Subject: Straight spacer for our DN100 clamped vacuum lines

Hello,

We build and service pumping lines for coating plants. We need a full nipple: a short, straight, rigid spool with an ISO-K100 clamp end on both sides, to space valves, traps and pumps apart. We would take about 500 a year and want to pay no more than 120 euros each.

It must measure 108 mm ± 0.5 mm between sealing faces, the leg length of the elbows and tees already in our lines. The line's 100 mm bore must stay clear right through. Our fitters hold it overhead with one hand, so it should weigh no more than 1.7 kg. It must fit either way round and at any angle.

The ends follow ISO 1609: 130 mm outside, 12 mm thick, a flat sealing face, and a 102 mm centring seat clear for 4.5 mm of depth. Our claw clamps hook into a recess 125 mm across and 2 mm deep, and need a flat floor 5 mm wide. Some ports are bolted. There a collar pulls on a 3 mm wire ring, half sunk in the rim, centred 5 mm behind the sealing face.

The lines run from 1×10⁻⁸ mbar up to 1.5 bar absolute when purged, with dry air, nitrogen or argon. They are baked at 150 °C with the FKM seals in place. Helium leakage must stay below 1×10⁻⁹ mbar·l/s. Joints are opened weekly and the faces wiped with isopropanol, so the faces have to stand up to that for years.

Seals, centring rings, clamps and collars are ours.

Regards,
Purchasing, pumping systems

---

**What the line asks of a plain spool**

The ends are fixed by ISO 1609 and by the customer's clamps, so the free choices are the body, the joint between body and ends, and the material. The hard requirements are tightness and cleanliness. The pressure loads are small.

Under vacuum the atmosphere pushes the ends together. Taken over the whole 130 mm flange, that is 0.1 N/mm² × 13,270 mm² = 1.3 kN. During a purge the pressure pushes them apart. I take the full 1.5 bar across the wall, although the real difference is about 0.5 bar: 0.15 × 13,270 = 2.0 kN. The claws' own force runs from the recess floor through the flange into the seal, and does not pass through the body.

Either way round and at any angle means two identical ends, with no holes or keys.

**One piece or three**

The whole spool could be turned from hollow bar, with no weld to leak. A 140 × 90 mm bar 108 mm long weighs 7.7 kg, and four fifths of it would become chips. Two flange blanks from the same bar, plus a length of tube, weigh about 2.7 kg before parting cuts. At a 120 euro price that decides it: two turned flanges and a tube, welded.

**Where the tube stops**

Running the tube out to the sealing face would make the simplest flange, with one straight bore. But the seam would then lie at 108 mm diameter, on the face that has to stay flat for the seal. So the tube stops inside the flange, on a shoulder 6.5 mm behind the face.

The socket around it is 108.3 mm in diameter for a 108 mm tube, and 3.5 mm deep. That centres the tube but cannot square it: with 0.3 mm of play, so shallow a socket does not stop the tube tilting. The shoulder and the tube's faced ends set squareness, and also length: 6.5 + 95 + 6.5 = 108 mm.

**Which side to weld**

A weld at the back of the flange is easy to reach, but it leaves the socket gap open to the vacuum, where it holds gas and lets it out slowly. A 3 mm bead there would also cut the claws' floor to 5 mm, with nothing to spare. Welding both sides is worse: it seals a pocket that no leak test can reach.

So each flange gets one continuous TIG weld on the vacuum side, made through its own mouth. The gap behind it stays open to the air, traps nothing, and lets helium reach the weld during the test.

**Keeping the weld off the centring seat**

The weld pool is 3 mm wide and 1.5 mm deep, centred on the seam, so it reaches from 5 to 8 mm behind the face. The seat must be clear for 4.5 mm, which leaves 0.5 mm.

No filler wire is used. Instead the flange keeps a lip between seat and seam, 1.5 mm wide and 0.5 mm high, that melts into the bead. Its bore is 101.2 mm, so it stands 0.4 mm inside the tube's 102 mm bore. The seat runs out onto it at 45°.

The weld will draw the seat in, by an estimated 0.1 to 0.2 mm on the diameter. The seat is therefore turned to 102.2 mm.

**Tube diameter and wall**

A 114.3 mm pipe would widen the body's bore, but between it and the 125 mm recess there is 5.35 mm, and the 0.5 mm corner radius takes that below the 5 mm the claws need. A 108 mm tube leaves 8.5 mm.

Pressure hardly matters to the wall. With 3 mm, a long tube buckles at E/(4(1−ν²)) × (t/r)³ = 55,000 × (3/52.5)³ = 10 N/mm², about 100 bar. The weld and the mass set it:

- At 2 mm, the tube's end has a 1.5 mm land inside its chamfer, and the weld pool would melt all of it.
- At 4 mm, the spool weighs 1.74 kg and the bore is down to 100 mm with nothing to spare.
- At 3 mm, the land is 2.5 mm wide, of which 1 mm stays solid behind the pool.

**Claws and wire ring**

The recess is 125 mm across and 2 mm deep, and leaves a 2.5 mm lip that stops the claws slipping off. A narrow groove with an inner wall would also hold them, but it needs a face-grooving tool. The floor here runs flat to the socket, 7.6 mm wide between corner radius and edge break, and an ordinary tool can sweep it.

The rim groove is half-round, 1.5 mm in radius and centred 5 mm behind the face, so half of the 3 mm wire stands out for the collar.

**Bare 304 throughout**

Aluminium would save most of the mass, but its softer face would scratch sooner with weekly opening, and a radial scratch is a leak path. 316L costs more and earns it in wet halogens, which this line doesn't carry. Free-machining 303 contains sulphur, which harms both weld and vacuum. So all three pieces are stainless 304, with no plating or paint to give off gas at 150 °C. One alloy also means that flange and tube grow together.

**Making 1,000 flanges and 500 tubes**

A forging die would not pay at this number, and a casting may be porous. The flanges are turned from hollow bar. The back, rim, groove, recess, socket and bore are cut in one chucking, which keeps socket and shoulder true to each other. The ring is parted off and turned round into soft jaws for the sealing face and seat. The face is finish-turned to Ra 0.8 µm, so its tool marks run round the seal and not across it. Recess and socket have 0.5 mm inside corners for the tool's nose.

The tube starts as 110 × 4 mm stock, which already has the 102 mm bore. One pass sizes the outside to 108 mm, so the socket fits a turned diameter. It is then parted off, faced square and satin finished. Its outer edges have 0.5 mm chamfers to clear the socket corner. The bore edges stay square so that the seam closes.

No bought parts go into the spool.

**Order of assembly**

1. Degrease the three pieces.
2. Lay one flange face down on a protected plate that leaves its mouth open.
3. Lower the tube into its socket, onto the shoulder.
4. Set the second flange on top, face up.
5. Clamp the faces parallel and tack each seam from inside.
6. Weld each seam all round under argon.
7. Measure, clean, leak test, cap and bag.

**Check against the brief**

- **Ends:** met as turned for 130 mm outside, 12 mm thickness, recess, claw floor and wire groove. The flatness of the sealing faces is to be measured after welding.
- **Centring seat:** to be tested. It is 102.2 mm and 5 mm deep before welding. If it shrinks by the full 0.2 mm, it ends at 102.0 mm with no margin. The turned diameter must be corrected to the shrinkage measured on trial welds.
- **Length 108 ± 0.5 mm:** nominal 108 mm; to be measured after welding.
- **Clear bore 100 mm:** 101.2 mm at the lips as turned; to be gauged after welding.
- **Mass up to 1.7 kg:** met, at 2 × 0.38 + 0.74 = 1.50 kg.
- **Either way round, any angle:** met.
- **1.5 bar absolute:** met. Hoop stress at the chamfered tube end is 0.15 × 51/2.5 = 3.1 MPa. The weld carries 2,000 N/(π × 103.5 × 1.5 mm²) = 4.1 MPa. Yield is near 200 MPa.
- **1×10⁻⁸ mbar and helium leakage:** to be tested on finished spools.
- **Bake at 150 °C:** met by the steel. The spool grows 108 × 17×10⁻⁶ × 130 = 0.24 mm, which the line must take up.
- **Weekly opening:** to be tested. Faces still need checking for scratches. Wiping with isopropanol does not attack 304.
- **120 euros:** not costed; material, turning, welding and leak testing must be priced before release. The welded layout, turned flanges, stock tube and 304 serve it.

The weak spots are the 0.5 mm between weld and required seat, and the short socket, which relies on square tube ends and a good fixture. Both come from keeping the seam within reach of the torch and off the sealing face, and both stay open until welded samples are measured. If the bead reaches the required seat, the shoulder must move back and the tube get shorter to match; if the faces are out of parallel, the facing of the tube ends or the fixture must change.

design.py (build123d, millimetres) builds the pieces and their assembly, and ends with product, the parts list, where each made piece names the folder of its shop programs. Its other words: joins: how the copies of a body hold; order: each copy with the way it comes from, and how far; carries: the load of its use; yearly: how many are made in a year; spec: the ratings, loads, sizes and flows of such a product.

FILE: design.py
"""ISO-K100 full nipple: a tube with a clamp flange welded to each end."""
from build123d import *


LENGTH = 108  # sealing face to sealing face: one leg of an ISO100 elbow or tee

# Flange: ISO 1609, ISO-K100; each _Z is measured from the sealing face
FLANGE_D = 130
FLANGE_T = 12
SEAT_D = 102.2  # takes the lip of an ISO100 centring ring; the weld draws it in to about 102
SEAT_DEPTH = 5  # keeps the standard's 4.5 clear of the weld
WELD_LIP_W = 1.5  # between seat and seam: half the weld's width, so that all of it melts into the bead
WELD_LIP_H = 0.5
RECESS_D = 125  # flat right up to the tube; ISO-K claw clamps hook behind the lip that it leaves
RECESS_DEPTH = 2  # ISO-K100 claw groove
GROOVE_R = 1.5  # takes the wire ring of an ISO-F bolt collar
GROOVE_Z = 5
GROOVE_BLEND = 0.3
SOCKET_D = 108.3  # takes the tube
CORNER_R = 0.5  # inside corners of recess and socket
RIM_CHAMFER = 0.5
EDGE_BREAK = 0.2

# Tube: the size of DN100 metric pipe
TUBE_D = 108
TUBE_WALL = 3
TUBE_CHAMFER = 0.5  # clears the socket's corner

WELD_LIP_D = SEAT_D - 2 * WELD_LIP_H
SHOULDER_Z = SEAT_DEPTH + WELD_LIP_W  # the socket's floor, on which the tube stands
RECESS_Z = FLANGE_T - RECESS_DEPTH
SOCKET_DEPTH = RECESS_Z - SHOULDER_Z
TUBE_BORE = TUBE_D - 2 * TUBE_WALL
TUBE_L = LENGTH - 2 * SHOULDER_Z
MATERIAL = "stainless steel 304"


def rims(piece, d):
    """The circular edges of diameter d, lowest first."""
    circles = piece.edges().filter_by(GeomType.CIRCLE)
    return circles.filter_by(lambda edge: abs(2 * edge.radius - d) < 0.01).sort_by(Axis.Z)


def make_flange():
    """The sealing face lies on z = 0, and the tube enters from above."""
    with BuildPart() as flange:
        with BuildSketch():
            Circle(FLANGE_D / 2)
            Circle(WELD_LIP_D / 2, mode=Mode.SUBTRACT)
        extrude(amount=FLANGE_T)
        # Centring seat, which runs out at 45 degrees onto the weld lip
        with BuildSketch(Plane.XZ):
            Polygon((WELD_LIP_D / 2, 0), (SEAT_D / 2, 0), (SEAT_D / 2, SEAT_DEPTH),
                    (WELD_LIP_D / 2, SEAT_DEPTH + WELD_LIP_H), align=None)
        revolve(axis=Axis.Z, mode=Mode.SUBTRACT)
        # Claw recess
        with BuildSketch(Plane.XY.offset(RECESS_Z)):
            Circle(RECESS_D / 2)
        extrude(amount=RECESS_DEPTH, mode=Mode.SUBTRACT)
        # Tube socket
        with BuildSketch(Plane.XY.offset(SHOULDER_Z)):
            Circle(SOCKET_D / 2)
        extrude(amount=SOCKET_DEPTH, mode=Mode.SUBTRACT)
        # Wire ring groove
        with Locations((0, 0, GROOVE_Z)):
            Torus(FLANGE_D / 2, GROOVE_R, mode=Mode.SUBTRACT)
        fillet(rims(flange, FLANGE_D)[1:-1], GROOVE_BLEND)
        # Corners and edges
        fillet([rims(flange, d)[0] for d in (RECESS_D, SOCKET_D)], CORNER_R)
        chamfer([rims(flange, FLANGE_D)[end] for end in (0, -1)], RIM_CHAMFER)
        chamfer([rims(flange, SEAT_D)[0], rims(flange, SOCKET_D)[-1], rims(flange, RECESS_D)[-1]], EDGE_BREAK)
    return flange.part


def make_tube():
    """The bore's edges stay square, so that the seams close for welding."""
    with BuildPart() as tube:
        with BuildSketch():
            Circle(TUBE_D / 2)
            Circle(TUBE_BORE / 2, mode=Mode.SUBTRACT)
        extrude(amount=TUBE_L)
        chamfer(rims(tube, TUBE_D), TUBE_CHAMFER)
    return tube.part


if __name__ == "__main__":
    flange, tube = make_flange(), make_tube()
    assembly = Compound(children=[
        Location((0, 0, 0)) * flange,  # Flange-1
        Location((0, 0, SHOULDER_Z)) * tube,  # Tube-1
        Location((0, 0, LENGTH), (180, 0, 0)) * flange,  # Flange-2
    ])

WELDMENT = ["Flange-1", "Tube-1", "Flange-2"]
product = {
    "name": "ISO-K100 full nipple",
    "yearly": 500,
    "pieces": {
        "Flange": {"folder": "flange", "material": MATERIAL, "finish": "stainless steel"},
        "Tube": {"folder": "tube", "material": MATERIAL, "finish": "satin stainless steel", "inside": "matt stainless steel"},
    },
    # TIG without filler wire, 3 wide and 1.5 deep, centred on the seam, all round on the vacuum side
    # The sockets stay open to the air and trap no gas
    # Weld lips and seats are drawn as turned, before the weld melts and shrinks them
    "joins": [["Tube-1", "Flange-1", "weld"], ["Tube-1", "Flange-2", "weld"]],
    "order": [
        {"put": ["Flange-1"]},
        {"put": ["Tube-1"], "from": [0, 0, 1], "travel": FLANGE_T},
        {"put": ["Flange-2"], "from": [0, 0, 1], "travel": FLANGE_T},
    ],
    "carries": [{"on": ["Flange-2"], "newtons": 1000}],  # the atmosphere's push on the sealed area
    "spec": {
        "size": [FLANGE_D, FLANGE_D, LENGTH],
        "grams": 1500,
        "mates": [
            ["Flange-1", "ISO-K100 flange", [0, 0, 0], [0, 0, -1]],
            ["Flange-2", "ISO-K100 flange", [0, 0, LENGTH], [0, 0, 1]],
        ],
        "vacuum": WELDMENT,
        "wetted": WELDMENT,
        "mbar": 1e-8,
        "bar": 1.5,  # absolute; loads and flows take the whole of it across the wall
        "bake_c": 150,
        "range_c": [-20, 180],  # with FKM seals, which come with the centring rings
        "loads": [{"in": "Tube-1", "bar": 1.5}],
        "flows": [{"of": "air", "bar": 1.5, "in": [0, 0, 1], "out": [0, 0, LENGTH - 1], "bore": 100}],
    },
}
